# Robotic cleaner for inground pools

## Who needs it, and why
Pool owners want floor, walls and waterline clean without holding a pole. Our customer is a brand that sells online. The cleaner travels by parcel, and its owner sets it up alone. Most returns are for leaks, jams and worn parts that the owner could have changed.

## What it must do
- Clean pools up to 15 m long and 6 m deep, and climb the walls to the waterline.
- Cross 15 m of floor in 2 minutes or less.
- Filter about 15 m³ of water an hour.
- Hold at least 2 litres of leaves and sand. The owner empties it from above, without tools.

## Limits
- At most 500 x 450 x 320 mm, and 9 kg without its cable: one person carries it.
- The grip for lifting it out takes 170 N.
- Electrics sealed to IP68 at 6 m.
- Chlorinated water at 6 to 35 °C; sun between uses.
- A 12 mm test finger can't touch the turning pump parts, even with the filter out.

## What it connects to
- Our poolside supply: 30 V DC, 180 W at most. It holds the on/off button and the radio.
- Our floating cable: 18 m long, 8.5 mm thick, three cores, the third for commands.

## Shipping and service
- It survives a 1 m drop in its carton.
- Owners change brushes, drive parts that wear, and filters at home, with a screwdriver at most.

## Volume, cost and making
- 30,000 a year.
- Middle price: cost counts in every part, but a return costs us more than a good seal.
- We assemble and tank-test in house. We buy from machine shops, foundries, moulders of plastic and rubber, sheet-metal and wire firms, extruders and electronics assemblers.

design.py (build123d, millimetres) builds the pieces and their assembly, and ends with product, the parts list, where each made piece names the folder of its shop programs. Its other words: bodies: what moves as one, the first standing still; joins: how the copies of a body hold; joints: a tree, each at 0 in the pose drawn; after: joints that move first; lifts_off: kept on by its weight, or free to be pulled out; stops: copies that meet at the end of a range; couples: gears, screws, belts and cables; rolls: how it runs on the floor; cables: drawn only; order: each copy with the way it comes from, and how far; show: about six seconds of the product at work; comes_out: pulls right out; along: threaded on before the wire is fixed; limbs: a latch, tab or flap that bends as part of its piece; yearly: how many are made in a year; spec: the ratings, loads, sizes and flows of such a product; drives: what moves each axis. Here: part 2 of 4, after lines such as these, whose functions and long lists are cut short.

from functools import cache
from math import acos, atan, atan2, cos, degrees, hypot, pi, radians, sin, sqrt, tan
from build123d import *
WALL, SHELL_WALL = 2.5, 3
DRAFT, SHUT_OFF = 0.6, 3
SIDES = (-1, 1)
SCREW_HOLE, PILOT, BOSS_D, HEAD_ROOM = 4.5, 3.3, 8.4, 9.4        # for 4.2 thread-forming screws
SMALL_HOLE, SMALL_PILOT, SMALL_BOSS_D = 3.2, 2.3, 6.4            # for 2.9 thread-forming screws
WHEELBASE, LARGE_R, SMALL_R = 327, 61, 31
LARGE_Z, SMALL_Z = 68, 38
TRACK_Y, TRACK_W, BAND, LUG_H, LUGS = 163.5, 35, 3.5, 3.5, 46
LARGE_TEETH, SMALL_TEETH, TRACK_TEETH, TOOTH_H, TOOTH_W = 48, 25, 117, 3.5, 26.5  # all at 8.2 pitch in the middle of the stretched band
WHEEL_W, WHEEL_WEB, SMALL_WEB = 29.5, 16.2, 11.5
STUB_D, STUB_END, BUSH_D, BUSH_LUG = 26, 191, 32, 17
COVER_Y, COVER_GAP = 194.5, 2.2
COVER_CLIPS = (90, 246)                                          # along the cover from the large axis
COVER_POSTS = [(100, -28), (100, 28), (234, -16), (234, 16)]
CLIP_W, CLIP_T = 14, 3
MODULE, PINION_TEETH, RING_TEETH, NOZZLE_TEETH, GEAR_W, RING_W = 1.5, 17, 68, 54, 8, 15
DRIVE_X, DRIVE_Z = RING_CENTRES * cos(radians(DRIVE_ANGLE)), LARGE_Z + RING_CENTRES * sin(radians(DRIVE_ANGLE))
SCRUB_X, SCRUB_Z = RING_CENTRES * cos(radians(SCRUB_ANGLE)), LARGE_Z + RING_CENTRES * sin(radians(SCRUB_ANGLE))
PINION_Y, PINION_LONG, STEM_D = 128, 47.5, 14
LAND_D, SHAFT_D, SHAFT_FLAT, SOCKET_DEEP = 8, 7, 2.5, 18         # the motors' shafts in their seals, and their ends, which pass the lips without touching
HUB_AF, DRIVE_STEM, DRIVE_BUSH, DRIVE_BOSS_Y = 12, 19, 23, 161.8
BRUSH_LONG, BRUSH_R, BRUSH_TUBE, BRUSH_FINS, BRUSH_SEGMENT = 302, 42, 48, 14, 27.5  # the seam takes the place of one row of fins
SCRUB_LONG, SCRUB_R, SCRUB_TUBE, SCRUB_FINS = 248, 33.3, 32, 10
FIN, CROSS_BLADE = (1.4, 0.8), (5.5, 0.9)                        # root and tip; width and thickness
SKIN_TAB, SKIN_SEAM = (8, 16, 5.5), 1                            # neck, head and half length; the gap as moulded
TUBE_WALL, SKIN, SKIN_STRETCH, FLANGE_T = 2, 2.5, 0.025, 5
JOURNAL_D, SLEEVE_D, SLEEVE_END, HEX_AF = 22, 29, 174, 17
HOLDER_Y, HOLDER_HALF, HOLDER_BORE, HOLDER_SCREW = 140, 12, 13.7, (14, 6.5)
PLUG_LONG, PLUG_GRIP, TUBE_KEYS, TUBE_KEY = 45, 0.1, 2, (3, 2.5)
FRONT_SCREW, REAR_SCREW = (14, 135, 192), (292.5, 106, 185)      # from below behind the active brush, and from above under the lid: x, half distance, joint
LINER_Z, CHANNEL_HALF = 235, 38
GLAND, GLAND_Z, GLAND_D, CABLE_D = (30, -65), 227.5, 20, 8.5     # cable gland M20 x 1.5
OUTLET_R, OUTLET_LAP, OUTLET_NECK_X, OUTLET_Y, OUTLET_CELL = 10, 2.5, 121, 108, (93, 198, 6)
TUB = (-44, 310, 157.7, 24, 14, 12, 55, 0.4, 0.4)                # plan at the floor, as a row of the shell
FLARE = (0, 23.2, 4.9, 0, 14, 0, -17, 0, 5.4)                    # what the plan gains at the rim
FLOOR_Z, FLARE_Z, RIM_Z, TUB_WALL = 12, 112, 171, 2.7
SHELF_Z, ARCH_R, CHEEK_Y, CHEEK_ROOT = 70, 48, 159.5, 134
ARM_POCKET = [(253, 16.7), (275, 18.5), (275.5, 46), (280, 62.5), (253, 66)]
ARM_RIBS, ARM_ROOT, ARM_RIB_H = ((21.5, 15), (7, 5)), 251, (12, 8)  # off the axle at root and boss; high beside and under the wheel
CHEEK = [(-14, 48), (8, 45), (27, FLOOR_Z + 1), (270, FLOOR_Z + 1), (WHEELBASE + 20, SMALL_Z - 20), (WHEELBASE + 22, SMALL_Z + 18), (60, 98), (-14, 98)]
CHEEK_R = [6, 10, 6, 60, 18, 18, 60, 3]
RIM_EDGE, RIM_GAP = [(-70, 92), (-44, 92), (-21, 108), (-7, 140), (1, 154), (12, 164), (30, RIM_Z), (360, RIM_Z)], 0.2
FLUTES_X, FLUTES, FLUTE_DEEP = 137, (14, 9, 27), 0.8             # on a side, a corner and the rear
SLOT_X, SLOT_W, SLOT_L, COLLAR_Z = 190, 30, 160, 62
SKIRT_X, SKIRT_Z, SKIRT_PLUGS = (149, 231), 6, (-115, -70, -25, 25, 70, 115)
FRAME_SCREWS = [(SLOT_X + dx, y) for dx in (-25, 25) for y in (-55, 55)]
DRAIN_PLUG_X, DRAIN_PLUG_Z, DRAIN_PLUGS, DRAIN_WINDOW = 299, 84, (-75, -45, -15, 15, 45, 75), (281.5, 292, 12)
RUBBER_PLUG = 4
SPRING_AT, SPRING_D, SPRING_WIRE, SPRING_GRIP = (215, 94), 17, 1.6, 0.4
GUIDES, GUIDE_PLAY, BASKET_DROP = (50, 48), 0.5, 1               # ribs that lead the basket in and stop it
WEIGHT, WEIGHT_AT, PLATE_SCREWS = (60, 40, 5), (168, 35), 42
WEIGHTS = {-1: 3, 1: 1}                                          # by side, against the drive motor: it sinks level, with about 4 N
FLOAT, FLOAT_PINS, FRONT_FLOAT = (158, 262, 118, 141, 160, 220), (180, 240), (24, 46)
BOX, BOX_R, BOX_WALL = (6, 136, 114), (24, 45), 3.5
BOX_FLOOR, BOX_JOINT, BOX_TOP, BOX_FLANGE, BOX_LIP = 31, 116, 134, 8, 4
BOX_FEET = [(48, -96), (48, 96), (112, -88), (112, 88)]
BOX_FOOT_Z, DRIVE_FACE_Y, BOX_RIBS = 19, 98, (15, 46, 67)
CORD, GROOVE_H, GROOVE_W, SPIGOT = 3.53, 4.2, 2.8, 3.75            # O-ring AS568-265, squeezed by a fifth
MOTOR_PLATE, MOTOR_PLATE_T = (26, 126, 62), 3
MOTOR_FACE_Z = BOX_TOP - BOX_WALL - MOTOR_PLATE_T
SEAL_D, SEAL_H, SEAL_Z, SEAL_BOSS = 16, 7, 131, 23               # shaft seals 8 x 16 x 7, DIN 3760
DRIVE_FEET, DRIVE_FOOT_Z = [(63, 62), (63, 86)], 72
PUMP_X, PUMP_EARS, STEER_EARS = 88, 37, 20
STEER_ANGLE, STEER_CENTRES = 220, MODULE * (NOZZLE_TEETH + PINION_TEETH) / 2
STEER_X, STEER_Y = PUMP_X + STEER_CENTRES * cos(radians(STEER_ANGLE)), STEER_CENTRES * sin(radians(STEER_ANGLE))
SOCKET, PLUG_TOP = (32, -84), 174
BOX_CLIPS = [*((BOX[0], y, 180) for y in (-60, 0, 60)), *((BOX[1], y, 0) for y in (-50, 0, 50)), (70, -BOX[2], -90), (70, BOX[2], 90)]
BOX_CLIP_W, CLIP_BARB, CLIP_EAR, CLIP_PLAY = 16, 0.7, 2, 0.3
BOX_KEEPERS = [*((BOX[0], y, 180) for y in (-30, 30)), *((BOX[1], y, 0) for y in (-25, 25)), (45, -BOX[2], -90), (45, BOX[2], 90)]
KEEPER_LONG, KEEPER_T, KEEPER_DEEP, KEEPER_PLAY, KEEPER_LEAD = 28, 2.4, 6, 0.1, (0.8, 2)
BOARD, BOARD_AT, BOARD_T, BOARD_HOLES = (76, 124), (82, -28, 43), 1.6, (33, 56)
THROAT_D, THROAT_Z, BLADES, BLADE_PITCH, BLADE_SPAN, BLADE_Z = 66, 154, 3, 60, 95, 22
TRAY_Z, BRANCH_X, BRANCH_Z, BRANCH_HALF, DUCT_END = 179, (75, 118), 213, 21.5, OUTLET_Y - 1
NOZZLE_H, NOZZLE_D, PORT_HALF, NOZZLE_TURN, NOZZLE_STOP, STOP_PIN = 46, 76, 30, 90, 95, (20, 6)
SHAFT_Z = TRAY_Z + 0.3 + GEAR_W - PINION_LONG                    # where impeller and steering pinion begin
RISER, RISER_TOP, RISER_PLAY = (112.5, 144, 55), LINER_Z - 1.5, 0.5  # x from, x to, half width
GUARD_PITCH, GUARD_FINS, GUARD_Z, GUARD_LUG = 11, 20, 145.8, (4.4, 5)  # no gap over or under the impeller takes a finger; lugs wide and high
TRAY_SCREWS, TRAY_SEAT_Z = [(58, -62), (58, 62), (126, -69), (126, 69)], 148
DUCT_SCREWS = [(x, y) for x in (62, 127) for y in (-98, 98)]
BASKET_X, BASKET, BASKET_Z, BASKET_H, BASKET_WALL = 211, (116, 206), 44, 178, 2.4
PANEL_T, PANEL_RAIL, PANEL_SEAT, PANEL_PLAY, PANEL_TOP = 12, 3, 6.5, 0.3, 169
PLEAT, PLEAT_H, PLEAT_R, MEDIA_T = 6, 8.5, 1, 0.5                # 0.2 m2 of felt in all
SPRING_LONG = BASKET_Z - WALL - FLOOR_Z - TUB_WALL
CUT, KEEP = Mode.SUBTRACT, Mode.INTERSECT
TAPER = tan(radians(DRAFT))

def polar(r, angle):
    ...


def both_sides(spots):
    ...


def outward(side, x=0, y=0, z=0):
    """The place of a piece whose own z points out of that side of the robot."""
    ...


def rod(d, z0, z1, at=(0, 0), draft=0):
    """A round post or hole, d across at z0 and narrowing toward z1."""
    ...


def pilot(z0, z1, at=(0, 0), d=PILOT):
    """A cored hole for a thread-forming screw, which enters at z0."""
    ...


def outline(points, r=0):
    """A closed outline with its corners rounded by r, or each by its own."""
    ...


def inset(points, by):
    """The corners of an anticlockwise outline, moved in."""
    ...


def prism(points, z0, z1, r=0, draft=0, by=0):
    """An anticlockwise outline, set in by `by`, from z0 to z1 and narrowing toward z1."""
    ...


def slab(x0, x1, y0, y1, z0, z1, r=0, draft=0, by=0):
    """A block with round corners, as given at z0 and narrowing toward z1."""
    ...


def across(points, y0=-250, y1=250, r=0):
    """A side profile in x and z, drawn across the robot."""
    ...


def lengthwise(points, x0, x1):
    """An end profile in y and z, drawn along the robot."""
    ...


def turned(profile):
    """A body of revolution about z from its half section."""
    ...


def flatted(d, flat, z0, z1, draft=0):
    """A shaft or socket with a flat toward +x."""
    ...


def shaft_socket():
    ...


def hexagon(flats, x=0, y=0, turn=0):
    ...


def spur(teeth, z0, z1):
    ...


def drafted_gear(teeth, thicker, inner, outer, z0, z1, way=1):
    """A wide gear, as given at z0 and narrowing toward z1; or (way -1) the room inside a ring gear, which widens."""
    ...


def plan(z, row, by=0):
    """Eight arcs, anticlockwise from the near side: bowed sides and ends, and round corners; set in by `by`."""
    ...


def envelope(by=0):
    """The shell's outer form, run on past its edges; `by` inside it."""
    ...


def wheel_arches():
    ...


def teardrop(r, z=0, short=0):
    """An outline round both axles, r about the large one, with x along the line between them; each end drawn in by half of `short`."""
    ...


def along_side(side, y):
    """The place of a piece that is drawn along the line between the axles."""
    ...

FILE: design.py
def toothed_rim(teeth, r, low=0):
    """The outside of a wheel with its flange: a groove for the track's teeth lies on +x."""
    def ring(z, less):
        steps = ((r - less, -2.4 - less), (r - TOOTH_H - 1.3 - less, -1.2 - less), (r - TOOTH_H - 1.3 - less, 1.2 + less), (r - less, 2.4 + less))
        return outline([(*polar(radius, 360 * k / teeth + degrees(off / radius)), z) for k in range(teeth) for radius, off in steps])

    high = WHEEL_W - WALL
    return Solid.make_loft([ring(low, (high - low) * TAPER), ring(high, 0)], ruled=True) + rod(2 * r - 1, high, WHEEL_W)


def make_large_wheel():
    rim, hub, web, bore, top = LARGE_R - 7.5, 19, WHEEL_WEB, BUSH_D / 2 + 0.15, STUB_END - TRACK_Y - 0.4
    with BuildPart() as wheel:
        add(toothed_rim(LARGE_TEETH, LARGE_R))
        add(turned([(0, -1), (rim + 0.4, -1), (rim, web), (hub, web), (hub - 0.15, 0), (bore + 0.5, 0), (bore + 0.12, 0.5), (bore, web), (bore + 0.15, top),
                    (hub - 0.15, top), (hub, web + 3), (rim, web + 3), (rim + 0.4, WHEEL_W + 1), (0, WHEEL_W + 1)]), mode=CUT)
        add(rod(2 * rim + 2, web - RING_W, web) - drafted_gear(RING_TEETH, 0.1, 0.85 * MODULE, 1.25 * MODULE, web, web - RING_W, -1))
        with BuildSketch(Plane.XY.offset(web)) as windows:
            Circle(47)
            Circle(25, mode=CUT)
            Rectangle(100, 24, mode=CUT)
            Rectangle(24, 100, mode=CUT)
            fillet(windows.vertices(), 4)
        extrude(amount=3, mode=CUT)
        add([slab(hub - 1, rim + 1, y - 1, y + 1, web + 3, web + 9, draft=1).rotate(Axis.Z, a) for a in range(0, 360, 90) for y in (-6, 6)])
    return wheel.part


def make_small_wheel():
    """Its rim begins outside the arm's ribs."""
    rim, web, top = SMALL_R - 7.5, SMALL_WEB, WHEEL_W - 5
    with BuildPart() as wheel:
        add(toothed_rim(SMALL_TEETH, SMALL_R, CHEEK_Y + ARM_RIB_H[1] + 1.2 - TRACK_Y))
        add([rod(2 * rim, web, -1, draft=-DRAFT), rod(2 * rim, web + 3, WHEEL_W + 1, draft=-DRAFT)], mode=CUT)
        add(prism(hexagon(HEX_AF + 6), web + 3, top + 3, 3, DRAFT))
        add([prism(hexagon(HEX_AF + 0.4), web, top, 0, DRAFT), rod(SCREW_HOLE, top, top + 3)], mode=CUT)
    return wheel.part


def make_wheel_bushing():
    long = STUB_END - CHEEK_Y - 0.1
    with BuildPart() as bushing:
        add(turned([(STUB_D / 2 + 0.5, 0), (20, 0), (20, 3.6), (BUSH_D / 2, 3.6), (BUSH_D / 2 - 0.26, long - 0.5), (BUSH_D / 2 - 0.7, long),
                    (STUB_D / 2 + 0.1 - long * TAPER, long), (STUB_D / 2 + 0.1, 0.5)]))
        add([rod(3.8, 0, -1.8, (0, s * BUSH_LUG)) for s in SIDES])
    return bushing.part


def make_wheel_disc():
    with BuildPart() as disc:
        add(rod(40, 0, WALL))
        add([slab(s * 5.5, s * 8.5, -4.1, 4.1, 0, -3) for s in SIDES])     # keys between the stub's ribs
        add(rod(SCREW_HOLE, 0, WALL), mode=CUT)
    return disc.part


def cover_form(by=0):
    """The side cover: a flat border, and a field raised by a soft bevel."""
    r = LARGE_R - COVER_GAP
    with BuildPart() as form:
        add(Solid.make_loft([teardrop(r - by, -by), teardrop(r - by - 0.1, 3.3 - by)], ruled=True))
        if not by:
            fillet(form.faces().sort_by(Axis.Z)[-1].edges(), 2)
        add(Solid.make_loft([teardrop(r - 6.5 - by / 4, 3.3 - by), teardrop(r - 14 - by / 4, 6.8 - by)], ruled=True))
        fillet(form.faces().sort_by(Axis.Z)[-1].edges(), 10 - by)
    return form.part


def make_side_cover():
    reach, half = CHEEK_Y - COVER_Y, CLIP_T / 2
    with BuildPart() as cover:
        add(cover_form())
        add(cover_form(2.2), mode=CUT)
        add([rod(10, 5.5, reach, at, DRAFT) for at in COVER_POSTS])
        for s in SIDES:
            (x0, y0), (x1, y1) = [p for p in COVER_POSTS if p[1] * s > 0]
            add(prism([(x0 + 4, y0 - 0.8), (x1 - 4, y1 - 0.8), (x1 - 4, y1 + 0.8), (x0 + 4, y0 + 0.8)], 5.5, -2, draft=1))
        add([rod(6.1, reach, 4, at, DRAFT) for at in COVER_POSTS], mode=CUT)
        for x, way in zip(COVER_CLIPS, SIDES):
            add(slab(x - half - 0.5, x + half + 0.5, -CLIP_W / 2, CLIP_W / 2, 5.5, reach - 11, draft=DRAFT))
            add(across([(x + way * u, reach + v) for u, v in ((3, 1), (0.8, 0.4), (0.8, -4.2), (3, -4.2))], -8, 8), mode=CUT)
            add(across([(x + way * u, reach + v) for u, v in ((2.2, -4.2), (0, -11.5), (3, -11.5))], -8, 8), mode=CUT)
    return cover.part


def skin_seam(long, tube):
    """The cut between the two edges of a skin, on +x: one edge ends in T-shaped tabs, which lock into the other."""
    (neck, head, reach), count, path = SKIN_TAB, round(long / 2 / BRUSH_SEGMENT), []
    half = [(-reach, neck / 2), (-0.5, neck / 2), (-0.5, head / 2), (reach, head / 2)]
    for z in (long * ((k + 0.5) / count - 0.5) for k in range(count)):
        path += [*((y, z - w) for y, w in half), *((y, z + w) for y, w in half[::-1])]
    edge = [(-reach, -long), *path, (-reach, long), (-tube, long), (-tube, -long)]
    wide, narrow = (lengthwise(inset(edge, s * SKIN_SEAM / 2), tube / 4, tube) for s in SIDES)
    return (wide - narrow) & slab(0, tube, -reach - 1, reach + 1, -long, long)


def brush_skin(long, r, tube, fins):
    """A mat of slit fins and cross blades that wraps round its tube. All are so thin that 4 N lay them over, and the tracks bear the robot.
    It opens at its seam, and is changed with the roller in place."""
    base, count, (root, tip), (wide, thick) = tube / 2 + SKIN, int(long / 2 / BRUSH_SEGMENT), FIN, CROSS_BLADE
    slits = [k * BRUSH_SEGMENT for k in range(-count, count + 1) if abs(k) * BRUSH_SEGMENT < long / 2 - 8]
    ends = [-long / 2 - 0.6, *slits, long / 2 + 0.6]
    row = [prism([(base - 1, -root / 2), (r, -tip / 2), (r, tip / 2), (base - 1, root / 2)], a + 0.6, b - 0.6) for a, b in zip(ends, ends[1:])]
    spots = [a + (b - a) * f for a, b in zip(ends, ends[1:]) for f in ((0.2, 0.7) if b - a > 20 else (0.5,))]
    blades = [slab(-thick / 2, thick / 2, -wide / 2, wide / 2, r - 0.5, base - 1, draft=-DRAFT).moved(Pos(0, 0, z) * Rot(0, 90, 0)) for z in spots]
    with BuildPart() as skin:
        add(rod(2 * base, -long / 2, long / 2).rotate(Axis.Z, 180))
        add(skin_seam(long, tube), mode=CUT)
        add([fin.rotate(Axis.Z, 360 * k / fins) for fin in row for k in range(1, fins)])
        add([one.rotate(Axis.Z, 360 * (k + 0.5) / fins) for one in blades for k in range(1, fins - 1)])
        add(rod(tube * (1 - SKIN_STRETCH), -long / 2, long / 2), mode=CUT)     # stretched round its tube
    return skin.part


def make_brush_skin():
    return brush_skin(BRUSH_LONG, BRUSH_R, BRUSH_TUBE, BRUSH_FINS)


def make_active_brush_skin():
    return brush_skin(SCRUB_LONG, SCRUB_R, SCRUB_TUBE, SCRUB_FINS)


def brush_tube(d, long):
    r, (wide, deep) = d / 2 - TUBE_WALL, TUBE_KEY
    with BuildPart() as tube:
        with BuildSketch():
            Circle(d / 2)
            Circle(r, mode=CUT)
            with PolarLocations(r - deep, TUBE_KEYS):
                Rectangle(deep + 1, wide, align=(Align.MIN, Align.CENTER))
        extrude(amount=long / 2, both=True)
    return tube.part


def make_brush_tube():
    return brush_tube(BRUSH_TUBE, BRUSH_LONG)


def make_active_brush_tube():
    return brush_tube(SCRUB_TUBE, SCRUB_LONG)


def tube_plug(d, flange, thick, hub):
    """What all brush adapters share: a plug whose ribs press into the tube, on each side of its keys and across them, and a flange with windows that flood and drain the roller."""
    r, (wide, deep) = d / 2 - TUBE_WALL, TUBE_KEY
    crest_r, body = r + PLUG_GRIP / 2, r - deep - 0.2
    crests = turned([(0, 0), (crest_r, 0), (crest_r, 3 - PLUG_LONG), (crest_r - 1, -PLUG_LONG), (0, -PLUG_LONG)])
    ribs = [*(slab(-d, d, s * (wide / 2 + 0.05), s * (wide / 2 + 2.05), 0, -PLUG_LONG) for s in SIDES), slab(-1.2, 1.2, -d, d, 0, -PLUG_LONG)]
    with BuildPart() as plug:
        add([rod(2 * body, 0, -PLUG_LONG), *(rib & crests for rib in ribs), rod(flange, 0, thick, draft=DRAFT)])
        fillet(plug.faces().sort_by(Axis.Z)[-1].edges(), 1.2)
        add([rod(2 * body - 5, 0, -PLUG_LONG, draft=-DRAFT), rod(flange - 5, min(thick, 3), thick + 1, draft=-DRAFT)], mode=CUT)
        add([slab(hub / 2 + 1.2, r - 1.4, -d / 10, d / 10, 0, 3, 1.2).rotate(Axis.Z, a) for a in range(45, 360, 90)], mode=CUT)
    return plug.part


def make_brush_adapter():
    neck, end = SLEEVE_END + 1 - BRUSH_LONG / 2, TRACK_Y + WHEEL_W - 5 - BRUSH_LONG / 2
    with BuildPart() as adapter:
        add(tube_plug(BRUSH_TUBE, BRUSH_TUBE - 1, FLANGE_T, JOURNAL_D))
        add([rod(JOURNAL_D, 3, neck, draft=DRAFT), prism(hexagon(HEX_AF + 0.3), neck, end, 1, DRAFT)])
        add(rod(JOURNAL_D - 6, 0, neck - 3, draft=DRAFT), mode=CUT)
        add([pilot(end, neck), *(rod(3.8, end, neck, polar(6, 60 * k), DRAFT) for k in range(6))], mode=CUT)
    return adapter.part


def make_brush_sleeve():
    long = SLEEVE_END - CHEEK_Y + 2.5
    with BuildPart() as sleeve:
        add(rod(SLEEVE_D - 2, long, 0, draft=DRAFT))
        add([slab(SLEEVE_D / 2 - 2, SLEEVE_D / 2 - 0.1, -1, 1, long, 0, draft=DRAFT).rotate(Axis.Z, a) for a in range(75, 286, 30)])
        add([slab(6, 12.5, s * 9, s * (JOURNAL_D / 2 + 0.3), long, 0, draft=DRAFT) for s in SIDES])     # lugs in the arm's slot
        add(rod(JOURNAL_D + 0.25, 0, long, draft=DRAFT), mode=CUT)
    return sleeve.part


def make_active_drive_adapter():
    seat = PINION_Y - SCRUB_LONG / 2
    with BuildPart() as adapter:
        add(tube_plug(SCRUB_TUBE, SCRUB_TUBE + 4, 3, STEM_D + 1))
        add([rod(STEM_D + 2, 3, seat - 0.3), flatted(SHAFT_D + 0.35, SHAFT_FLAT + 0.17, 3, seat + SOCKET_DEEP, DRAFT)])
        add([pilot(seat + SOCKET_DEEP, seat + SOCKET_DEEP - 11, d=SMALL_PILOT), rod(3, 0, seat + SOCKET_DEEP - 13, draft=DRAFT)], mode=CUT)
    return adapter.part


def make_active_idle_adapter():
    seat, end, r = PINION_Y - SCRUB_LONG / 2, HOLDER_Y + HOLDER_HALF - SCRUB_LONG / 2, HOLDER_BORE / 2
    with BuildPart() as adapter:
        add(tube_plug(SCRUB_TUBE, SCRUB_TUBE + 4, 3, STEM_D + 1))
        add([rod(STEM_D + 2, 3, seat - 0.45), turned([(0, 3), (r, 3), (r - (end - 3) * TAPER, end - 0.6), (r - 0.9, end), (0, end)])])
        add(rod(STEM_D - 5.5, 0, end - 3, draft=DRAFT), mode=CUT)
    return adapter.part


def holder_holes():
    top, (x, z) = SHELF_Z - SCRUB_Z, HOLDER_SCREW
    return [rod(SCREW_HOLE, top - 3, top).moved(outward(1, x, 0, s * z)) for s in SIDES]


def make_brush_holder():
    """Drawn with z along the brush and y up."""
    top, x = SHELF_Z - SCRUB_Z, HOLDER_SCREW[0]
    with BuildPart() as holder:
        for s in SIDES:
            add([rod(STEM_D + 6, 0, s * HOLDER_HALF, draft=1), slab(-7, -4, 8, top - 1, 0, s * HOLDER_HALF, draft=DRAFT), slab(4, 7, 8, top - 1, 0, s * HOLDER_HALF, draft=DRAFT)])
            add(slab(-7.5, x + 5.5, top - 3, top + 1, 0, s * HOLDER_HALF, draft=DRAFT) - slab(-20, 40, top, top + 2, -20, 20))
        add(prism([(-5, 7), (8, 5), (x + 5, top - 2), (-5, top - 2)], -1.3, 1.3))
        add([rod(HOLDER_BORE, 0, s * HOLDER_HALF, draft=-DRAFT) for s in SIDES], mode=CUT)
        add(holder_holes(), mode=CUT)
    return holder.part


def make_pinion():
    """One moulding for active brush and steering: a socket for a shaft with a flat, a journal, and the teeth."""
    teeth = PINION_LONG - GEAR_W
    tip = STEM_D / 2 - teeth * TAPER
    with BuildPart() as pinion:
        add([turned([(0, 0), (tip - 0.5, 0), (tip, 0.5), (STEM_D / 2, teeth), (0, teeth)]), spur(PINION_TEETH, teeth, PINION_LONG)])
        add([shaft_socket(), rod(SMALL_HOLE, SOCKET_DEEP, teeth)], mode=CUT)
        add([rod(8.5, SOCKET_DEEP + 3, PINION_LONG, draft=-DRAFT), rod(16, PINION_LONG, teeth + 3, draft=1)], mode=CUT)
    return pinion.part


def make_drive_hub():
    """Takes all of the drive's torque from the shaft's flat in steel, and hands it to the pinion by six faces."""
    with BuildPart() as hub:
        add(prism(hexagon(HUB_AF, turn=30), 0, SOCKET_DEEP, 0.8))
        add(flatted(SHAFT_D + 0.06, SHAFT_FLAT + 0.03, 0, SOCKET_DEEP), mode=CUT)
    return hub.part


def make_drive_pinion():
    teeth, end = TRACK_Y + WHEEL_WEB - RING_W - PINION_Y, TRACK_Y + WHEEL_WEB - 1 - PINION_Y
    tip = DRIVE_STEM / 2 - teeth * TAPER
    with BuildPart() as pinion:
        add([turned([(0, 0), (tip - 0.5, 0), (tip, 0.5), (DRIVE_STEM / 2, teeth), (0, teeth)]), drafted_gear(PINION_TEETH, -0.05, 1.25 * MODULE, MODULE, teeth, end)])
        add([prism(hexagon(HUB_AF + 0.4, turn=30), 0, SOCKET_DEEP, 0, DRAFT), rod(SMALL_HOLE, SOCKET_DEEP, teeth)], mode=CUT)
        add([rod(DRIVE_STEM - 6.5, SOCKET_DEEP + 3, end, draft=-DRAFT), rod(16, end, teeth + 3, draft=1)], mode=CUT)
    return pinion.part


def make_drive_bushing():
    """The drive pinion's bearing, drawn from its flange: it wears in place of the chassis."""
    bore, r, long = DRIVE_STEM / 2 + 0.03, DRIVE_BUSH / 2 + 0.04, 7.5
    with BuildPart() as bushing:
        add(turned([(bore + 0.4, 1.5), (r + 1.8, 1.5), (r + 1.8, 0), (r, 0), (r - (long - 1) * TAPER, 1 - long), (r - 0.5, -long), (bore, -long), (bore + long * TAPER, 1.1)]))
    return bushing.part


# ---------------------------------------------------------------- chassis

def tub_row(z):
    lean, flare = (z - FLOOR_Z) * TAPER, max((z - FLARE_Z) / (RIM_Z - FLARE_Z), 0) ** 3
    return [v + lean * d + flare * f for v, d, f in zip(TUB, (-1.6, 1 + 5 * (1 - flare / 2), 1.6, 0, 0, 0, 0, 0, 0), FLARE)]


def fluted(arcs):
    """A plan of the tub with flutes round its small end."""
    def flutes(arc, count):
        spots = [(arc @ ((k + u) / count), deep) for k in range(count) for u, deep in ((0.15, 0), (0.33, FLUTE_DEEP), (0.67, FLUTE_DEEP), (0.85, 0))]
        return [p + (arc.arc_center - p).normalized() * deep for p, deep in spots]

    share = (FLUTES_X - (arcs[0] @ 0).X) / ((arcs[0] @ 1).X - (arcs[0] @ 0).X)
    points = [arcs[0] @ share, *flutes(arcs[0].trim(share, 1), FLUTES[0]), *flutes(arcs[1], FLUTES[1]), *flutes(arcs[2], FLUTES[2]), *flutes(arcs[3], FLUTES[1]),
              *flutes(arcs[4].trim(0, 1 - share), FLUTES[0]), arcs[4] @ (1 - share)]
    return [arcs[0].trim(0, share), *(Edge.make_line(a, b) for a, b in zip(points, points[1:])), arcs[4].trim(1 - share, 1), *arcs[5:]]


@cache
def tub_form(by=0):
    rings = []
    for z in (4, 34, 64, 92, 112, 128, 142, 154, 164, RIM_Z + 2):
        lean = (tub_row(z + 1)[1] - tub_row(z - 1)[1]) / 4
        arcs = plan(z, tub_row(z), by * hypot(1, lean))
        rings.append(Wire(arcs if by else fluted(arcs)))
    return Solid.make_loft(rings)


def under_floor(by=0):
    """The floor, with a shelf over the active brush and an arch round the other."""
    r, step = ARCH_R + by, [(-70, SHELF_Z + by), (9 + 0.45 * by, SHELF_Z + by), (23 + by, 53 + 0.4 * by), (24 + by, FLOOR_Z + by)]
    points = [*step, (WHEELBASE - r - 1, FLOOR_Z + by), (WHEELBASE - r + 0.3, SMALL_Z + r), (380, SMALL_Z + r), (380, -20), (-70, -20)]
    return across(points, r=[0, 6 + by, 6 + by, 6 - by, 6 - by, r - 2, 0, 0, 0])


def under_rim(by=0):
    return across(inset([(-70, -40), (360, -40), *RIM_EDGE[::-1]], by))


def sideways(solid, side, x=0, z=0):
    return solid.moved(outward(side, x, 0, z))


def on_side(side, near):
    """A shape in x, z and the distance from the middle, put on that side."""
    near = near.moved(outward(-1))
    return near if side < 0 else near.mirror(Plane.XZ)


def cheek(side, y=CHEEK_Y):
    """The flat face behind a track, which runs on as the arm for the brush."""
    return on_side(side, prism(CHEEK, y, CHEEK_ROOT, CHEEK_R, -1))


def arm_pocket(side):
    return on_side(side, prism(ARM_POCKET, CHEEK_Y + 1, CHEEK_ROOT, 2, 1))


def arm_ribs(side):
    """Four ribs from the tub's corner, across the pocket, to the boss of the small axle; and a flange along the arm's top edge."""
    (tall, low), step, ribs = ARM_RIB_H, WHEELBASE - SMALL_R - 2, []
    steps = [(ARM_ROOT, 2), (ARM_ROOT + 10, tall), (step - 4, tall), (step, low), (WHEELBASE, low), (WHEELBASE, -2), (277, -2), (277, -9), (ARM_ROOT, -9)]
    heights = on_side(side, across([(x, CHEEK_Y + rise) for x, rise in steps], 0, 90))
    for root, tip in ((s * a, s * b) for a, b in ARM_RIBS for s in SIDES):
        x = WHEELBASE - sqrt((SLEEVE_D / 2 + 1.5) ** 2 - tip ** 2)
        corners = [(ARM_ROOT, SMALL_Z + root - 1.3), (x, SMALL_Z + tip - 1.3), (x, SMALL_Z + tip + 1.3), (ARM_ROOT, SMALL_Z + root + 1.3)]
        ribs.append(on_side(side, prism(corners, CHEEK_Y - 9, CHEEK_Y + tall, 0, DRAFT)) & heights)
    edge = on_side(side, prism(CHEEK, CHEEK_Y, TRACK_Y - 1, CHEEK_R, 1) - prism(CHEEK, CHEEK_Y, TRACK_Y - 1, CHEEK_R, -1, 2.2))
    return [*ribs, edge & slab(ARM_ROOT, WHEELBASE - 12, -180, 180, SMALL_Z, 90)]


def side_holes(side):
    """What a side slide leaves open in the tub's wall."""
    (w, h, t), (x, z) = WEIGHT, WEIGHT_AT
    holes = [sideways(slab(-w / 2 - 0.4, w / 2 + 0.4, -h / 2 - 0.4, h / 2 + 0.4, CHEEK_Y - WEIGHTS[side] * t - 0.1, CHEEK_Y + 1, draft=-1), side, x, z)]
    holes += [slab(u - way * 2.5, u + way * 0.9, -CLIP_W / 2, CLIP_W / 2, 153, CHEEK_Y + 1, draft=-1).moved(along_side(side, 0)) for u, way in zip(COVER_CLIPS, SIDES)]
    holes += [sideways(rod(SLEEVE_D - 0.3, 155, SLEEVE_END + 1, draft=-DRAFT) + slab(0, 40, -JOURNAL_D / 2 - 0.4, JOURNAL_D / 2 + 0.4, 155, SLEEVE_END + 1, draft=-DRAFT), side, WHEELBASE, SMALL_Z)]
    holes += [sideways(rod(4, CHEEK_Y - 2, CHEEK_Y + 1, (0, s * BUSH_LUG)), side, 0, LARGE_Z) for s in SIDES]
    holes += [sideways(pilot(y, CHEEK_Y - 1), side, *at) for y, *at in ((STUB_END, 0, LARGE_Z), *((CHEEK_Y + 12, x + s * PLATE_SCREWS, z) for s in SIDES))]
    return holes + [sideways(rod(DRIVE_BUSH + 2 * TAPER, DRIVE_BOSS_Y + 1, 153, draft=DRAFT), side, DRIVE_X, DRIVE_Z)] * (side > 0)


def drain_windows():
    x0, x1, half = DRAIN_WINDOW
    return [slab(x0, x1, y - half, y + half, 88, 43, draft=SHUT_OFF, by=-1.2) for y in DRAIN_PLUGS]


def screw_wells():
    """The ways by which a driver reaches the shell's front screws from below, and the hollows of the posts for its rear ones."""
    return [rod(HEAD_ROOM, z - roof, 45, (x, y), -DRAFT) for screw, roof in ((FRONT_SCREW, 3), (REAR_SCREW, 18)) for x, y, z in both_sides([screw])]


def holder_screws():
    return both_sides([(SCRUB_X + HOLDER_SCREW[0], HOLDER_Y + s * HOLDER_SCREW[1]) for s in SIDES])


def intake(z0, z1, by=0, draft=0):
    return slab(SLOT_X - SLOT_W / 2, SLOT_X + SLOT_W / 2, -SLOT_L / 2, SLOT_L / 2, z0, z1, 2, draft, by)


def basket_guides():
    """Four ribs beside the basket, with a shoulder under it, and two before it; behind it stand the ribs of the arch."""
    (x, y), low, rest = (v / 2 + GUIDE_PLAY for v in BASKET), FLOOR_Z + 1, BASKET_Z - WALL - BASKET_DROP
    edge = [(-6, low), (14, low), (8, 64), (6, 64), (0.3, 48), (0, rest), (-5.5, rest)]
    guides = [lengthwise([(s * (y + u), z) for u, z in edge], 100, 300) & slab(at - 1.4, at + 1.4, -130, 130, low, 70, draft=DRAFT) for s in SIDES for at in (BASKET_X - GUIDES[0], BASKET_X + GUIDES[0])]
    return guides + [across([(BASKET_X - x - u, z) for u, z in ((-0.3, low), *edge[1:5])]) & slab(100, 200, s * (GUIDES[1] - 1.4), s * (GUIDES[1] + 1.4), low, 70, draft=DRAFT) for s in SIDES]

def make_chassis():
    floor, (w, h, t), (x, z), grip = FLOOR_Z + TUB_WALL, WEIGHT, WEIGHT_AT, (SPRING_D + SPRING_GRIP) / 2 - SPRING_WIRE
    with BuildPart() as room:
        add(tub_form(TUB_WALL))
        add(under_floor(TUB_WALL), mode=CUT)
        add([slab(x - w / 2 - 3.4, x + w / 2 + 3.4, s * (CHEEK_Y - WEIGHTS[s] * t - 3.2), s * 170, FLOOR_Z, z + h / 2 + 3.2, 2, DRAFT) for s in SIDES], mode=CUT)
    ribs = (under_floor(TUB_WALL + 3) & tub_form(1.4)) - under_floor(1)
    with BuildPart() as floor_parts:
        add([intake(floor - 1, COLLAR_Z - 3, -WALL, DRAFT), intake(COLLAR_Z - 3, COLLAR_Z, (COLLAR_Z - floor - 2) * TAPER - WALL, 15)])
        add([turned([(0, floor - 1), (grip, floor - 1), (grip, floor + 2), (grip - 0.6, floor + 9), (0, floor + 9)]).moved(Location(at)) for at in both_sides([SPRING_AT])])
        add(basket_guides())
        add([rod(15, floor - 1, BOX_FOOT_Z + 2, at, 3) for at in BOX_FEET])
        add([rod(BOSS_D, floor - 1, floor + 11, at, DRAFT) for at in FRAME_SCREWS])
        add([rod(BOSS_D, SHELF_Z + 1, SHELF_Z + 14, at, DRAFT) for at in holder_screws()])
        add([rod(8, DRAIN_PLUG_Z, 68, (DRAIN_PLUG_X, y), -DRAFT) - under_floor(1) for y in DRAIN_PLUGS])
        add([(slab(265, 335, y + 14.4, y + 15.6, 96, FLOOR_Z + 1, draft=-DRAFT) & ribs) for y in (DRAIN_PLUGS[0] - 30, *DRAIN_PLUGS)])
        add([rod(HEAD_ROOM + 4.6, high - less, 45, (u, v), -DRAFT) - under_floor(1) for screw, less in ((FRONT_SCREW, 0), (REAR_SCREW, 15)) for u, v, high in both_sides([screw])])
        add([rod(BOSS_D, high, high - 15, (u, v), -DRAFT) for u, v, high in both_sides([REAR_SCREW])])
    with BuildPart() as side_parts:
        for side in SIDES:
            add(cheek(side) - arm_pocket(side) - (lengthwise([(-157.2, 0), (157.2, 0), (156.1, 105), (-156.1, 105)], -50, 380) & (under_floor() + slab(-50, 0, -170, 170, 0, 110))))
            add(sideways(rod(STUB_D, CHEEK_Y, STUB_END, draft=DRAFT), side, 0, LARGE_Z))
            add(sideways(rod(STUB_D - 5.4, CHEEK_Y, STUB_END, draft=-DRAFT), side, 0, LARGE_Z), mode=CUT)
            webs = [slab(-11, 11, -1, 1, CHEEK_Y, STUB_END, draft=DRAFT).rotate(Axis.Z, a) for a in (45, -45)]
            add([sideways(p, side, 0, LARGE_Z) for p in (rod(BOSS_D, CHEEK_Y, STUB_END, draft=DRAFT), *webs)])
            add([sideways(rod(SLEEVE_D + 6, CHEEK_Y, SLEEVE_END, draft=DRAFT), side, WHEELBASE, SMALL_Z), *arm_ribs(side)])
            add([sideways(rod(BOSS_D, CHEEK_Y, CHEEK_Y + 12, draft=DRAFT), side, x + s * PLATE_SCREWS, z) for s in SIDES])
            add([(rod(13, CHEEK_Y, CHEEK_Y + 3, at) - rod(9.4, CHEEK_Y, CHEEK_Y + 3, at)).moved(along_side(side, 0)) for at in COVER_POSTS])
        add(sideways(rod(DRIVE_BUSH + 6, CHEEK_Y - 1.5, DRIVE_BOSS_Y, draft=DRAFT), 1, DRIVE_X, DRIVE_Z))
    with BuildPart() as tub:
        add(tub_form())
        add(under_floor(), mode=CUT)
        add(under_rim(WALL), mode=KEEP)
        add(((under_rim() - under_rim(WALL)) & envelope(SHELL_WALL + RIM_GAP)) - wheel_arches())     # the shell closes on this lip, so that the pump draws through the filter
        add(side_parts.part)
        add(room.part, mode=CUT)
        add(floor_parts.part)
        add([*side_holes(-1), *side_holes(1), *drain_windows(), *screw_wells(), intake(FLOOR_Z - 1, COLLAR_Z + 1, 0.2, -DRAFT)], mode=CUT)
        add([*(rod(HEAD_ROOM, FLOOR_Z, BOX_FOOT_Z - TUB_WALL, at, 1) for at in BOX_FEET), *(rod(10.1, BOX_FOOT_Z, BOX_FOOT_Z + 2, at, -8) for at in BOX_FEET),
             *(rod(2 * grip - 5, floor, floor + 9, at, -DRAFT) for at in both_sides([SPRING_AT])), *(pilot(FLOOR_Z, floor + 9, at) for at in FRAME_SCREWS),
             *(pilot(SHELF_Z, SHELF_Z + 12, at) for at in holder_screws()), *(rod(RUBBER_PLUG, FLOOR_Z, floor, (u, v)) for u in SKIRT_X for v in SKIRT_PLUGS),
             *(rod(RUBBER_PLUG, 68, DRAIN_PLUG_Z, (DRAIN_PLUG_X, y)) for y in DRAIN_PLUGS)], mode=CUT)
        add([*(rod(SCREW_HOLE + 0.5, FLOOR_Z, BOX_FOOT_Z + 1, at) for at in BOX_FEET), *(rod(SCREW_HOLE, high - 4, high, (u, v)) for u, v, high in both_sides([FRONT_SCREW])),
             *(pilot(high, high - 15, (u, v)) for u, v, high in both_sides([REAR_SCREW]))], mode=CUT)
    return tub.part


def make_side_plate():
    (w, h, _), high = WEIGHT, 12
    with BuildPart() as plate:
        add(slab(-PLATE_SCREWS - 9, PLATE_SCREWS + 9, -h / 2 - 1, h / 2 + 1, 0, high + WALL, 6, 1))
        add(slab(-PLATE_SCREWS - 9, PLATE_SCREWS + 9, -h / 2 - 1, h / 2 + 1, 0, high, 6, 1, 2), mode=CUT)
        add([slab(x - 0.8, x + 0.8, -h / 2 + 0.5, h / 2 - 0.5, high, 0, draft=DRAFT) for x in (-w / 3, 0, w / 3)])
        add([rod(SCREW_HOLE, high, high + WALL, (s * PLATE_SCREWS, 0)) for s in SIDES], mode=CUT)
    return plate.part


def make_trim_weight():
    with BuildPart() as weight:
        Box(*WEIGHT)
    return weight.part


def make_float():
    x0, x1, y0, y1, z0, z1 = FLOAT
    with BuildPart() as block:
        add(slab((x0 - x1) / 2, (x1 - x0) / 2, (y0 - y1) / 2, (y1 - y0) / 2, z1 - z0, 0, 4, 1))
        add([slab(x - 4.6, x + 4.6, -1.2, 1.2, z1 - z0, z1 - z0 - 36, draft=DRAFT) for x in (v - (x0 + x1) / 2 for v in FLOAT_PINS)], mode=CUT)
    return block.part


def rubber_plug(z0, z1, at):
    """A stem from z0 through a wall, and a head that is pulled through to sit at z1."""
    way, r = (1 if z1 > z0 else -1), RUBBER_PLUG / 2
    return turned([(0, z0), (r, z0), (r, z1), (r + 0.7, z1), (r + 0.7, z1 + way * 0.6), (1.2, z1 + way * 3.5), (0, z1 + way * 3.5)]).moved(Location(at))


def make_skirt():
    half = SKIRT_PLUGS[-1] + 20
    with BuildPart() as skirt:
        add([slab(-6, 6, -half, half, 0, -2), slab(-1, 1, -half, half, -2, SKIRT_Z - FLOOR_Z, draft=2)])
        add([slab(-2, 2, y - 1, y + 1, -4, -FLOOR_Z, draft=-2) for y in range(-120, 121, 15)], mode=CUT)
        add([rubber_plug(0, TUB_WALL, (0, y)) for y in SKIRT_PLUGS])
    return skirt.part


def make_intake_frame():
    x0, x1, half, low = SKIRT_X[0] + 7, SKIRT_X[1] - 7, SKIRT_PLUGS[-1] + 20, FLOOR_Z - WALL
    with BuildPart() as frame:
        add(slab(x0, x1, -half, half, FLOOR_Z, SKIRT_Z + 1, 5, 1))
        add(slab(x0, x1, -half, half, low, 0, 5, -1, 2), mode=CUT)
        add([intake(low, FLOOR_Z), *(rod(SCREW_HOLE, low, FLOOR_Z, at) for at in FRAME_SCREWS)], mode=CUT)
        add([slab(x, x + s * 3, y - 8, y + 8, low - 0.5, 0, draft=-1) for x, s in ((x0 - 0.5, 1), (x1 + 0.5, -1)) for y in range(-112, 113, 32)], mode=CUT)
    return frame.part


def make_drain_flap():
    half = DRAIN_PLUGS[-1] + 17
    with BuildPart() as flap:
        add(under_floor(-0.02) & slab(270, DRAIN_PLUG_X + 6, -half, half, 47, 100))
        add([rubber_plug(72, DRAIN_PLUG_Z, (DRAIN_PLUG_X, y)) for y in DRAIN_PLUGS])
        add(under_floor(-1.5), mode=CUT)
    return flap.part


def make_basket_spring():
    with BuildPart() as spring:
        add(rod(SPRING_D, 0, SPRING_LONG))
        add(rod(SPRING_D - 2 * SPRING_WIRE, 0, SPRING_LONG), mode=CUT)
    return spring.part


# ---------------------------------------------------------------- motor unit and pump

def motor_box(by, z0, z1, draft=0):
    return slab(BOX[0], BOX[1], -BOX[2], BOX[2], z0, z1, (BOX_R[0], BOX_R[1], BOX_R[1], BOX_R[0]), draft, by)


def box_chin(by=0):
    """The housing is cut away over the active brush."""
    return across([(-10, 96.7 + 1.5 * by), (-10, 0), (29.5 + by, 0), (29 + by, 53.5 + 0.4 * by)], r=[0, 0, 0, 5 + by])


def on_joint(spots):
    return [Location((x, y, BOX_JOINT), (0, 0, turn)) for x, y, turn in spots]


def clip_places():
    return on_joint(BOX_CLIPS)


def clip_lips(way):
    """Each lip ends in two ears, which keep its clip from sliding off"""
    half, seat, top = BOX_CLIP_W / 2 + CLIP_PLAY, way * (BOX_WALL + BOX_LIP), way * (BOX_WALL + BOX_LIP + CLIP_EAR)
    lip = slab(BOX_FLANGE - WALL, BOX_FLANGE, -half - CLIP_EAR, half + CLIP_EAR, way * BOX_WALL, top, draft=1) - slab(0, BOX_FLANGE, -half, half, seat, top, draft=-1)
    return [lip.moved(place) for place in clip_places()]


def keepers():
    """Lugs of the cover that reach down round the housing's flange, so that the O-ring can't spread the housing's walls"""
    face, half, (wide, high) = BOX_FLANGE + KEEPER_PLAY, KEEPER_LONG / 2, KEEPER_LEAD
    lead_in = across([(face, high - KEEPER_DEEP), (face, -KEEPER_DEEP), (face + wide, -KEEPER_DEEP)])
    lug = slab(BOX_FLANGE - WALL, face + KEEPER_T, -half, half, 0, BOX_WALL, draft=1) + (slab(face, face + KEEPER_T, -half, half, 0, -KEEPER_DEEP, draft=1) - lead_in)
    return [lug.moved(place) for place in on_joint(BOX_KEEPERS)]


def seal_seat(z):
    """A seat for a shaft seal, and under it the bore that centres a motor's nose."""
    return turned([(0, z - 8), (7.05, z - 8), (7.05, z), (SEAL_D / 2, z), (SEAL_D / 2, z + SEAL_H - 0.4), (SEAL_D / 2 + 0.4, z + SEAL_H), (0, z + SEAL_H)])


def board_holes():
    return [(BOARD_AT[0] + u * BOARD_HOLES[0], BOARD_AT[1] + v * BOARD_HOLES[1]) for u in SIDES for v in SIDES]


def upright_shafts():
    return [(PUMP_X, 0), (STEER_X, STEER_Y)]


def motor_screws():
    steer = [polar(s * STEER_EARS, STEER_ANGLE + 90) for s in SIDES]
    return [*((PUMP_X, s * PUMP_EARS) for s in SIDES), *((STEER_X + x, STEER_Y + y) for x, y in steer)]


def make_motor_housing():
    gland, floor, seal, bore = BOX_JOINT - GROOVE_H, BOX_FLOOR + BOX_WALL, BOX[2] + 2, SPIGOT - GROOVE_W
    with BuildPart() as housing:
        add(motor_box(0, gland, BOX_FLOOR, DRAFT) - box_chin())
        add([motor_box(-2.7, BOX_JOINT, gland - 3.2, 1), motor_box(-BOX_FLANGE, BOX_JOINT, BOX_JOINT - BOX_WALL, 1), *clip_lips(-1)])
        add(sideways(rod(SEAL_D + 7, BOX[2] - 2, seal + SEAL_H, draft=1), 1, DRIVE_X, DRIVE_Z))
        add([motor_box(BOX_WALL, gland, floor, DRAFT) - box_chin(BOX_WALL), motor_box(bore, gland, BOX_JOINT, -DRAFT), motor_box(bore - 0.5, BOX_JOINT, BOX_JOINT - 1, 30)], mode=CUT)
        add(slab(22, 43, 10.5, 13.5, floor - 1, DRIVE_Z - 14, draft=DRAFT) - box_chin(1) - sideways(rod(41.3, 0, 20), 1, DRIVE_X, DRIVE_Z))     # a cradle under the drive motor's tail
        add([rod(9.8, BOX_FOOT_Z, BOX_FLOOR, at, -DRAFT) for at in BOX_FEET])
        add([slab(34, BOX[1] - 4, y - 1.2, y + 1.2, BOX_FLOOR, BOX_FLOOR - 8, draft=1) for y in (-60, -20, 20, 48, 74)])
        add([rod(SMALL_BOSS_D, BOARD_AT[2], floor, at, -DRAFT) for at in board_holes()])
        add([p for at in DRIVE_FEET for p in (rod(12.5, floor, DRIVE_FOOT_Z - 13, at, DRAFT), rod(9, DRIVE_FOOT_Z, DRIVE_FOOT_Z - 14, at, -DRAFT))])
        add([*(pilot(BOX_FOOT_Z, BOX_FLOOR, at) for at in BOX_FEET), *(rod(SMALL_PILOT, BOARD_AT[2], floor - 0.5, at) for at in board_holes()),
             *(p for at in DRIVE_FEET for p in (rod(7, BOX_FLOOR, DRIVE_FOOT_Z - 15.5, at, DRAFT), pilot(DRIVE_FOOT_Z, DRIVE_FOOT_Z - 12.5, at))),
             sideways(seal_seat(seal), 1, DRIVE_X, DRIVE_Z)], mode=CUT)
    return housing.part


def make_motor_cover():
    roof, (x0, x1, _), r, (wide, high) = BOX_TOP - BOX_WALL, BOX, THROAT_D / 2, GUARD_LUG
    with BuildPart() as cover:
        add([motor_box(-BOX_FLANGE, BOX_JOINT, BOX_JOINT + BOX_WALL, 1), motor_box(SPIGOT, BOX_JOINT, BOX_TOP + 10, DRAFT), motor_box(SPIGOT, BOX_JOINT, BOX_JOINT - 8, DRAFT), *clip_lips(1)])
        add(keepers())
        add(motor_box(SPIGOT + 3.1, BOX_JOINT - 8, roof, DRAFT), mode=CUT)
        ribs = [slab(x0, x1, s * (y - 1.3), s * (y + 1.3), BOX_TOP, BOX_TOP + 11, draft=1) for y in BOX_RIBS for s in SIDES]     # against 0.6 bar
        add(motor_box(SPIGOT - 1, BOX_TOP, BOX_TOP + 11) - ribs, mode=CUT)
        add([*(rod(SEAL_BOSS, BOX_TOP, z, at, 1) for at in upright_shafts() for z in (SEAL_Z + SEAL_H, MOTOR_FACE_Z + 0.3)),
             *(rod(9, TRAY_SEAT_Z, BOX_TOP, at, -DRAFT) for at in TRAY_SCREWS), *(rod(9, roof + 15, BOX_TOP, at, -DRAFT) for at in motor_screws())])
        add([slab(r + 2, r + 6.5, -wide / 2, wide / 2, BOX_TOP, BOX_TOP + high, draft=1).rotate(Axis.Z, 360 * (k + 0.5) / GUARD_FINS).moved(Location((PUMP_X, 0))) for k in range(GUARD_FINS)])     # under the gaps between the impeller cover's fins
        add([*(seal_seat(SEAL_Z).moved(Location(at)) for at in upright_shafts()), *(pilot(TRAY_SEAT_Z, BOX_TOP, at) for at in TRAY_SCREWS),
             *(pilot(roof, roof + 12, at) for at in motor_screws()), rod(16.2, roof, BOX_TOP, SOCKET, -1)], mode=CUT)
    return cover.part


def plate_holes():
    return [*((SEAL_BOSS + 0.4, at) for at in upright_shafts()), *((SCREW_HOLE, at) for at in motor_screws())]


def make_motor_plate():
    """Spreads the pump motor's heat, through a film of paste, over the roof that the pump's inflow cools."""
    x0, x1, half = MOTOR_PLATE
    with BuildPart() as plate:
        add(slab(x0, x1, -half, half, 0, MOTOR_PLATE_T, 8))
        add([rod(d, 0, MOTOR_PLATE_T, at) for d, at in plate_holes()], mode=CUT)
    return plate.part


def make_housing_clip():
    """Drawn with x out from the housing's wall and y up. Both jaws have a barb: the upper one is hooked behind its lip, and the lower one snaps."""
    lip, high = BOX_FLANGE - WALL, BOX_WALL + BOX_LIP
    jaw = [(BOX_FLANGE + 2.1, high + 2), (lip - 2.6, high + 2), (lip - 2.6, high + 0.5), (lip - 0.7, high - CLIP_BARB), (lip - 0.05, high - CLIP_BARB), (lip - 0.05, high), (BOX_FLANGE + 0.1, high)]
    with BuildPart() as clip:
        add([prism([*jaw, *((x, -y) for x, y in jaw[::-1])], 0, s * BOX_CLIP_W / 2, 0, DRAFT) for s in SIDES])
    return clip.part


def make_housing_ring():
    """O-ring, as it lies in its groove."""
    by = SPIGOT - GROOVE_W / 2
    path = Face(outline([(x, y, 0) for x, y in inset([(BOX[0], -BOX[2]), (BOX[1], -BOX[2]), (BOX[1], BOX[2]), (BOX[0], BOX[2])], by)], [BOX_R[k] - by for k in (0, 1, 1, 0)])).outer_wire()
    with BuildPart() as ring:
        with BuildSketch(Plane(path @ 0, z_dir=path % 0)):
            Circle(CORD / 2)
        sweep(path=path)
    return ring.part


def make_shaft_seal():
    """As sold: the rubber jacket is 0.25 over its seat, and the lip 0.4 under the shaft."""
    with BuildPart() as seal:
        add(turned([(LAND_D / 2, 0), (SEAL_D / 2, 0), ((SEAL_D + 0.25) / 2, 0.8), ((SEAL_D + 0.25) / 2, SEAL_H), (6.8, SEAL_H), (6.8, 2), (5.2, 2), (5.2, 6), ((LAND_D - 0.4) / 2, 5), (LAND_D / 2, 4)]))
    return seal.part


def motor_shaft(back, end):
    """A motor's output, from inside its case: the seal's land, a cone that opens the lip, and a thinner end with a flat and an M3 hole."""
    r, neck = SHAFT_D / 2, end - SOCKET_DEEP
    with BuildPart() as shaft:
        add(turned([(0, -back), (LAND_D / 2, -back), (LAND_D / 2, neck - 2.2), (r, neck - 0.2), (r, end - 0.5), (r - 0.5, end), (0, end)]))
        add([slab(SHAFT_FLAT, SHAFT_D, -r, r, neck - 0.2, end), rod(3, end, end - 10)], mode=CUT)
    return shaft.part


def motor_ears(distance):
    return slab(-5, 5, -distance - 5, distance + 5, -3, 0, 4.9) - [rod(SCREW_HOLE, -3, 0, (0, s * distance)) for s in SIDES]


def make_pump_motor():
    with BuildPart() as case:
        add([turned([(0, -70), (26, -70), (28.5, -67.5), (28.5, 0), (7, 0), (7, 3), (0, 3)]), motor_ears(PUMP_EARS)])
        add([rod(LAND_D + 0.1, -63, 4), rod(30.6, -59, -10)], mode=CUT)
    return case.part


def make_pump_rotor():
    with BuildPart() as rotor:
        add([motor_shaft(62.8, SHAFT_Z + SOCKET_DEEP - MOTOR_FACE_Z), rod(30, -58.8, -10.2)])
    return rotor.part


def make_steering_motor():
    with BuildPart() as case:
        add([turned([(0, -58), (11, -58), (11, -52), (12.2, -52), (12.2, -24), (14, -24), (14, 0), (7, 0), (7, 3), (0, 3)]), motor_ears(STEER_EARS)])
        add([rod(LAND_D + 0.1, -8, 4), rod(20.4, -8.2, -3.8)], mode=CUT)
    return case.part


def make_steering_output():
    with BuildPart() as output:
        add([motor_shaft(8, SHAFT_Z + SOCKET_DEEP - MOTOR_FACE_Z), rod(20, -8, -4)])
    return output.part


def make_drive_motor():
    """Drawn with z along its shaft and y down."""
    sole = DRIVE_Z - DRIVE_FOOT_Z
    feet = [(x - DRIVE_X, y - DRIVE_FACE_Y) for x, y in DRIVE_FEET]
    with BuildPart() as case:
        add(turned([(0, -96), (19, -96), (20.5, -94.5), (20.5, -44), (21, -44), (21, 0), (7, 0), (7, 17), (0, 17)]))
        add(slab(10, feet[0][0] + 6, sole - 3, sole, feet[0][1] - 6, feet[1][1] + 6))
        add([*(rod(SCREW_HOLE, sole - 3, sole).moved(outward(1, x, 0, z)) for x, z in feet), rod(LAND_D + 0.1, -12, 18), rod(30.4, -12.2, -5.8)], mode=CUT)
    return case.part


def make_drive_output():
    with BuildPart() as output:
        add([motor_shaft(12, PINION_Y + SOCKET_DEEP - DRIVE_FACE_Y), rod(30, -12, -6)])
    return output.part


def make_board():
    with BuildPart() as board:
        add(slab(-BOARD[0] / 2, BOARD[0] / 2, -BOARD[1] / 2, BOARD[1] / 2, 0, BOARD_T, 3))
        add([rod(SMALL_HOLE, 0, BOARD_T, (x - BOARD_AT[0], y - BOARD_AT[1])) for x, y in board_holes()], mode=CUT)
    return board.part


def make_desiccant():
    with BuildPart() as bag:
        add(slab(-16, 16, -16, 16, 0, 9))
        fillet(bag.edges(), 3)
    return bag.part


def make_cable_socket():
    """Sealed panel socket: M16 x 1.5 through the wall, M12 x 1 for the plug."""
    with BuildPart() as socket:
        add([rod(16, -14, 0), prism(hexagon(21), 0, 4), rod(12, 4, 15)])
        add(rod(8.3, 6, 15), mode=CUT)
    return socket.part


def make_socket_nut():
    with BuildPart() as nut:
        add(prism(hexagon(24), 0, 8))
        add(rod(16, 0, 8), mode=CUT)
    return nut.part


def make_cable_plug():
    """Moulded on the cable, and slim enough to pass the gland's hole and nut."""
    top = PLUG_TOP - BOX_TOP
    with BuildPart() as plug:
        add(turned([(6, 5), (8.2, 5), (8.2, 20), (7.5, 21), (7.5, top - 10), (5.5, top), (0, top), (0, 6), (4.1, 6), (4.1, 15), (6, 15)]))
    return plug.part


def make_gland():
    with BuildPart() as gland:
        add([turned([(0, -10), (GLAND_D / 2, -10), (GLAND_D / 2, 7), (11.5, 7), (11.5, 17), (8, 23), (0, 23)]), *(prism(hexagon(24, turn=30), z, z + 5) for z in (0, 8))])
        add(rod(CABLE_D, -10, 23), mode=CUT)
    return gland.part


def make_gland_nut():
    with BuildPart() as nut:
        add(prism(hexagon(26), 0, 6))
        add(rod(GLAND_D, 0, 6), mode=CUT)
    return nut.part


def blade(below_it=0):
    """One blade of a screw that lifts water when it turns anticlockwise, or the room under it."""
    rings = []
    for k in range(7):
        angle = BLADE_SPAN * (k / 6 - 0.5) * (1.04 if below_it else 1)
        z, (r0, r1), (t0, t1) = BLADE_Z + 7 - BLADE_PITCH * angle / 360, ((6, THROAT_D) if below_it else (6.5, THROAT_D / 2 - 1)), (1.9, 0.9)
        corners = [(r0, -30), (r1, -30), (r1, z), (r0, z)] if below_it else [(r0, z - t0), (r1, z - t1), (r1, z + t1), (r0, z + t0)]
        rings.append(outline([(*polar(r, angle), h) for r, h in corners]))
    return Solid.make_loft(rings)


def make_impeller():
    with BuildPart() as impeller:
        add([rod(15.2, BLADE_Z + 7, z, draft=1) for z in (0, BLADE_Z + 18)])
        with PolarLocations(0, BLADES):
            add(blade())
        add([shaft_socket(), rod(SMALL_HOLE, SOCKET_DEEP, BLADE_Z + 18), rod(8.8, SOCKET_DEEP + 3, BLADE_Z + 18, draft=-DRAFT)], mode=CUT)
    return impeller.part


def water_ways(by, z0):
    """Inside of the duct, from z0 up, or `by` outside that: nozzle chamber, gear rooms, two side branches and the riser."""
    (x0, x1), (u0, u1, half), top, r = BRANCH_X, RISER, TRAY_Z + NOZZLE_H + 0.5 + by, NOZZLE_D / 2 + 0.5 + by
    side = [(PUMP_X + BRANCH_HALF, 62), (x1, 96), (x1, OUTLET_Y + 6), (x0, OUTLET_Y + 6), (x0, 96), (PUMP_X - BRANCH_HALF, 62)]
    branches = prism([*((x, -y) for x, y in side[::-1]), *side], z0, top, 0, DRAFT, -by)
    roof = [(-150, BRANCH_Z + by), (-96, BRANCH_Z + by), (-50, top - 4), (50, top - 4), (96, BRANCH_Z + by), (150, BRANCH_Z + by)]
    with BuildPart() as ways:
        add(branches & lengthwise([(-150, 150), (150, 150), *roof[::-1]], 40, 150))
        add(Solid.revolve(Face(outline([(0, 0, z0), (r, 0, z0), (r - 0.45, 0, top), (0, 0, top)], [0, 0, 12 + by, 0])), 360, Axis.Z).moved(Location((PUMP_X, 0))))
        add([rod(MODULE * (NOZZLE_TEETH + 4) + 2 * by, z0, TRAY_Z + 7 + by, (PUMP_X, 0), 1), rod(MODULE * (PINION_TEETH + 4) + 2 * by, z0, TRAY_Z + 9.5 + by, (STEER_X, STEER_Y), 1)])
        add(slab(u0, u1, -half, half, z0, LINER_Z + 3 - by, 3, DRAFT, -by))
    return ways.part


def tray_plan(z0, z1):
    side = [(RISER[1] + 3, RISER[2] + 3), (134, 78), (134, DUCT_END), (55, DUCT_END), (48, 68)]
    return prism([*((x, -y) for x, y in side[::-1]), *side, (40, 20), (38, -10), (26, -26), (28, -48)], z0, z1)


def duct_ends(z0, z1):
    """Flanges that close the hull off round the necks of the side outlets."""
    return [slab(BRANCH_X[0] - 9, BRANCH_X[1] + 5, s * (DUCT_END - 2.6), s * DUCT_END, z0, z1, draft=DRAFT) for s in SIDES]


def make_impeller_cover():
    r, low, x1 = THROAT_D / 2, TRAY_Z - WALL, BRANCH_X[1] - 0.4
    with BuildPart() as cover:
        add(tray_plan(low, TRAY_Z))
        add(turned([(0, THROAT_Z), (r + 2.7, THROAT_Z), (r + 3.1, low), (r + 2.3, TRAY_Z), (r + 2.25, TRAY_Z + 5), (r + 1.7, TRAY_Z + 5.5), (0, TRAY_Z + 5.5)]).moved(Location((PUMP_X, 0))))
        add([*(rod(HEAD_ROOM + 4.4, TRAY_SEAT_Z, low, at, -DRAFT) for at in TRAY_SCREWS), *(rod(BOSS_D, low, low - 11, at, DRAFT) for at in DUCT_SCREWS),
             rod(STEM_D + 5, low, low - 6, (STEER_X, STEER_Y), 1), *duct_ends(low, low - 9)])
        add([slab(r + 2, r + 6.5, -1.05, 1.05, low, GUARD_Z, draft=DRAFT).rotate(Axis.Z, 360 * k / GUARD_FINS).moved(Location((PUMP_X, 0))) for k in range(GUARD_FINS)])
        add([end & across([(x1 - 24, TRAY_Z), (x1, TRAY_Z), (x1 - 0.2, TRAY_Z + 7.5)]) for end in duct_ends(TRAY_Z, TRAY_Z + 9)])
        add(turned([(0, THROAT_Z), (r + 1.8, THROAT_Z), (r + 0.4, THROAT_Z + 3), (r - 0.1, TRAY_Z + 5.5), (0, TRAY_Z + 5.5)]).moved(Location((PUMP_X, 0))), mode=CUT)
        add([*(rod(HEAD_ROOM, TRAY_SEAT_Z + WALL, TRAY_Z, at, -DRAFT) for at in TRAY_SCREWS), *(pilot(TRAY_Z, low - 9, at) for at in DUCT_SCREWS),
             rod(STEM_D + 0.1, low - 6, TRAY_Z, (STEER_X, STEER_Y), -DRAFT)], mode=CUT)
        add([rod(SCREW_HOLE, TRAY_SEAT_Z, low, at) for at in TRAY_SCREWS], mode=CUT)
    return cover.part


def make_outlet_duct():
    (r, d), top = STOP_PIN, TRAY_Z + NOZZLE_H
    reach, bars = NOZZLE_STOP - degrees(0.2 / r), RISER[2] // GUARD_PITCH - 1
    with BuildPart() as duct:
        add([water_ways(WALL, TRAY_Z), tray_plan(TRAY_Z, TRAY_Z + WALL), *duct_ends(TRAY_Z, BRANCH_Z + 8)])
        add(water_ways(0, TRAY_Z - 1), mode=CUT)
        add(slab(0, 160, -DUCT_END, DUCT_END, TRAY_Z, RISER_TOP), mode=KEEP)
        add([slab(RISER[0] - 0.5, RISER[1] + 0.5, k * GUARD_PITCH - 1.1, k * GUARD_PITCH + 1.1, RISER_TOP, RISER_TOP - 5, draft=1) for k in range(-bars, bars + 1)])
        add([*(rod(SCREW_HOLE, TRAY_Z, TRAY_Z + WALL, at) for at in DUCT_SCREWS), rod(7.3, top, LINER_Z, (PUMP_X, 0))], mode=CUT)
        with BuildSketch(Plane.XY.offset(top)):     # the nozzle finds its zero once, slowly, against an end of this slot; the side jets lie 5 degrees short of the ends
            SlotArc(Edge.make_three_point_arc(*(Vector(PUMP_X, 0) + Vector(*polar(r, 180 + a)) for a in (-reach, 0, reach))), d + 0.4)
        extrude(amount=4, mode=CUT)
    return duct.part


def nozzle_hood(by, z0):
    r, top = NOZZLE_D / 2 - by, NOZZLE_H - by
    return Solid.revolve(Face(outline([(0, 0, z0), (r, 0, z0), (r - 0.45, 0, top), (0, 0, top)], [0, 0, 12 - by, 0])), 360, Axis.Z)


def nozzle_port():
    return slab(-6.6, 3.2 - NOZZLE_H, -PORT_HALF, PORT_HALF, 14, 50, 4, -DRAFT).rotate(Axis.Y, 90)


def make_nozzle():
    with BuildPart() as nozzle:
        add([nozzle_hood(0, 0), spur(NOZZLE_TEETH, 0, 6), rod(7, NOZZLE_H, NOZZLE_H + 3), rod(STOP_PIN[1], NOZZLE_H, NOZZLE_H + 3, (-STOP_PIN[0], 0))])
        add([nozzle_hood(2.4, -1), nozzle_port(), *(rod(2.6, NOZZLE_H, NOZZLE_H + 3, (x, 0)) for x in (0, -STOP_PIN[0]))], mode=CUT)
    return nozzle.part


# ---------------------------------------------------------------- filter basket, drawn about the middle of its foot

def basket_plan(by, z0, z1, draft=0, r=3):
    return slab(-BASKET[0] / 2, BASKET[0] / 2, -BASKET[1] / 2, BASKET[1] / 2, z0, z1, r, draft, by)


def endways(solid, side, y, z):
    """Along the basket's door hinge."""
    return solid.moved(Location((0, y, z), (0, 90 * side, 0)))


def panel_size(columns, pleats, sill):
    """A fine panel's count of pleats (each upright bar fills one), its half width and its height."""
    count = columns * (pleats + 1) - 1
    return count, count * PLEAT / 2 + PANEL_RAIL, PANEL_TOP - sill
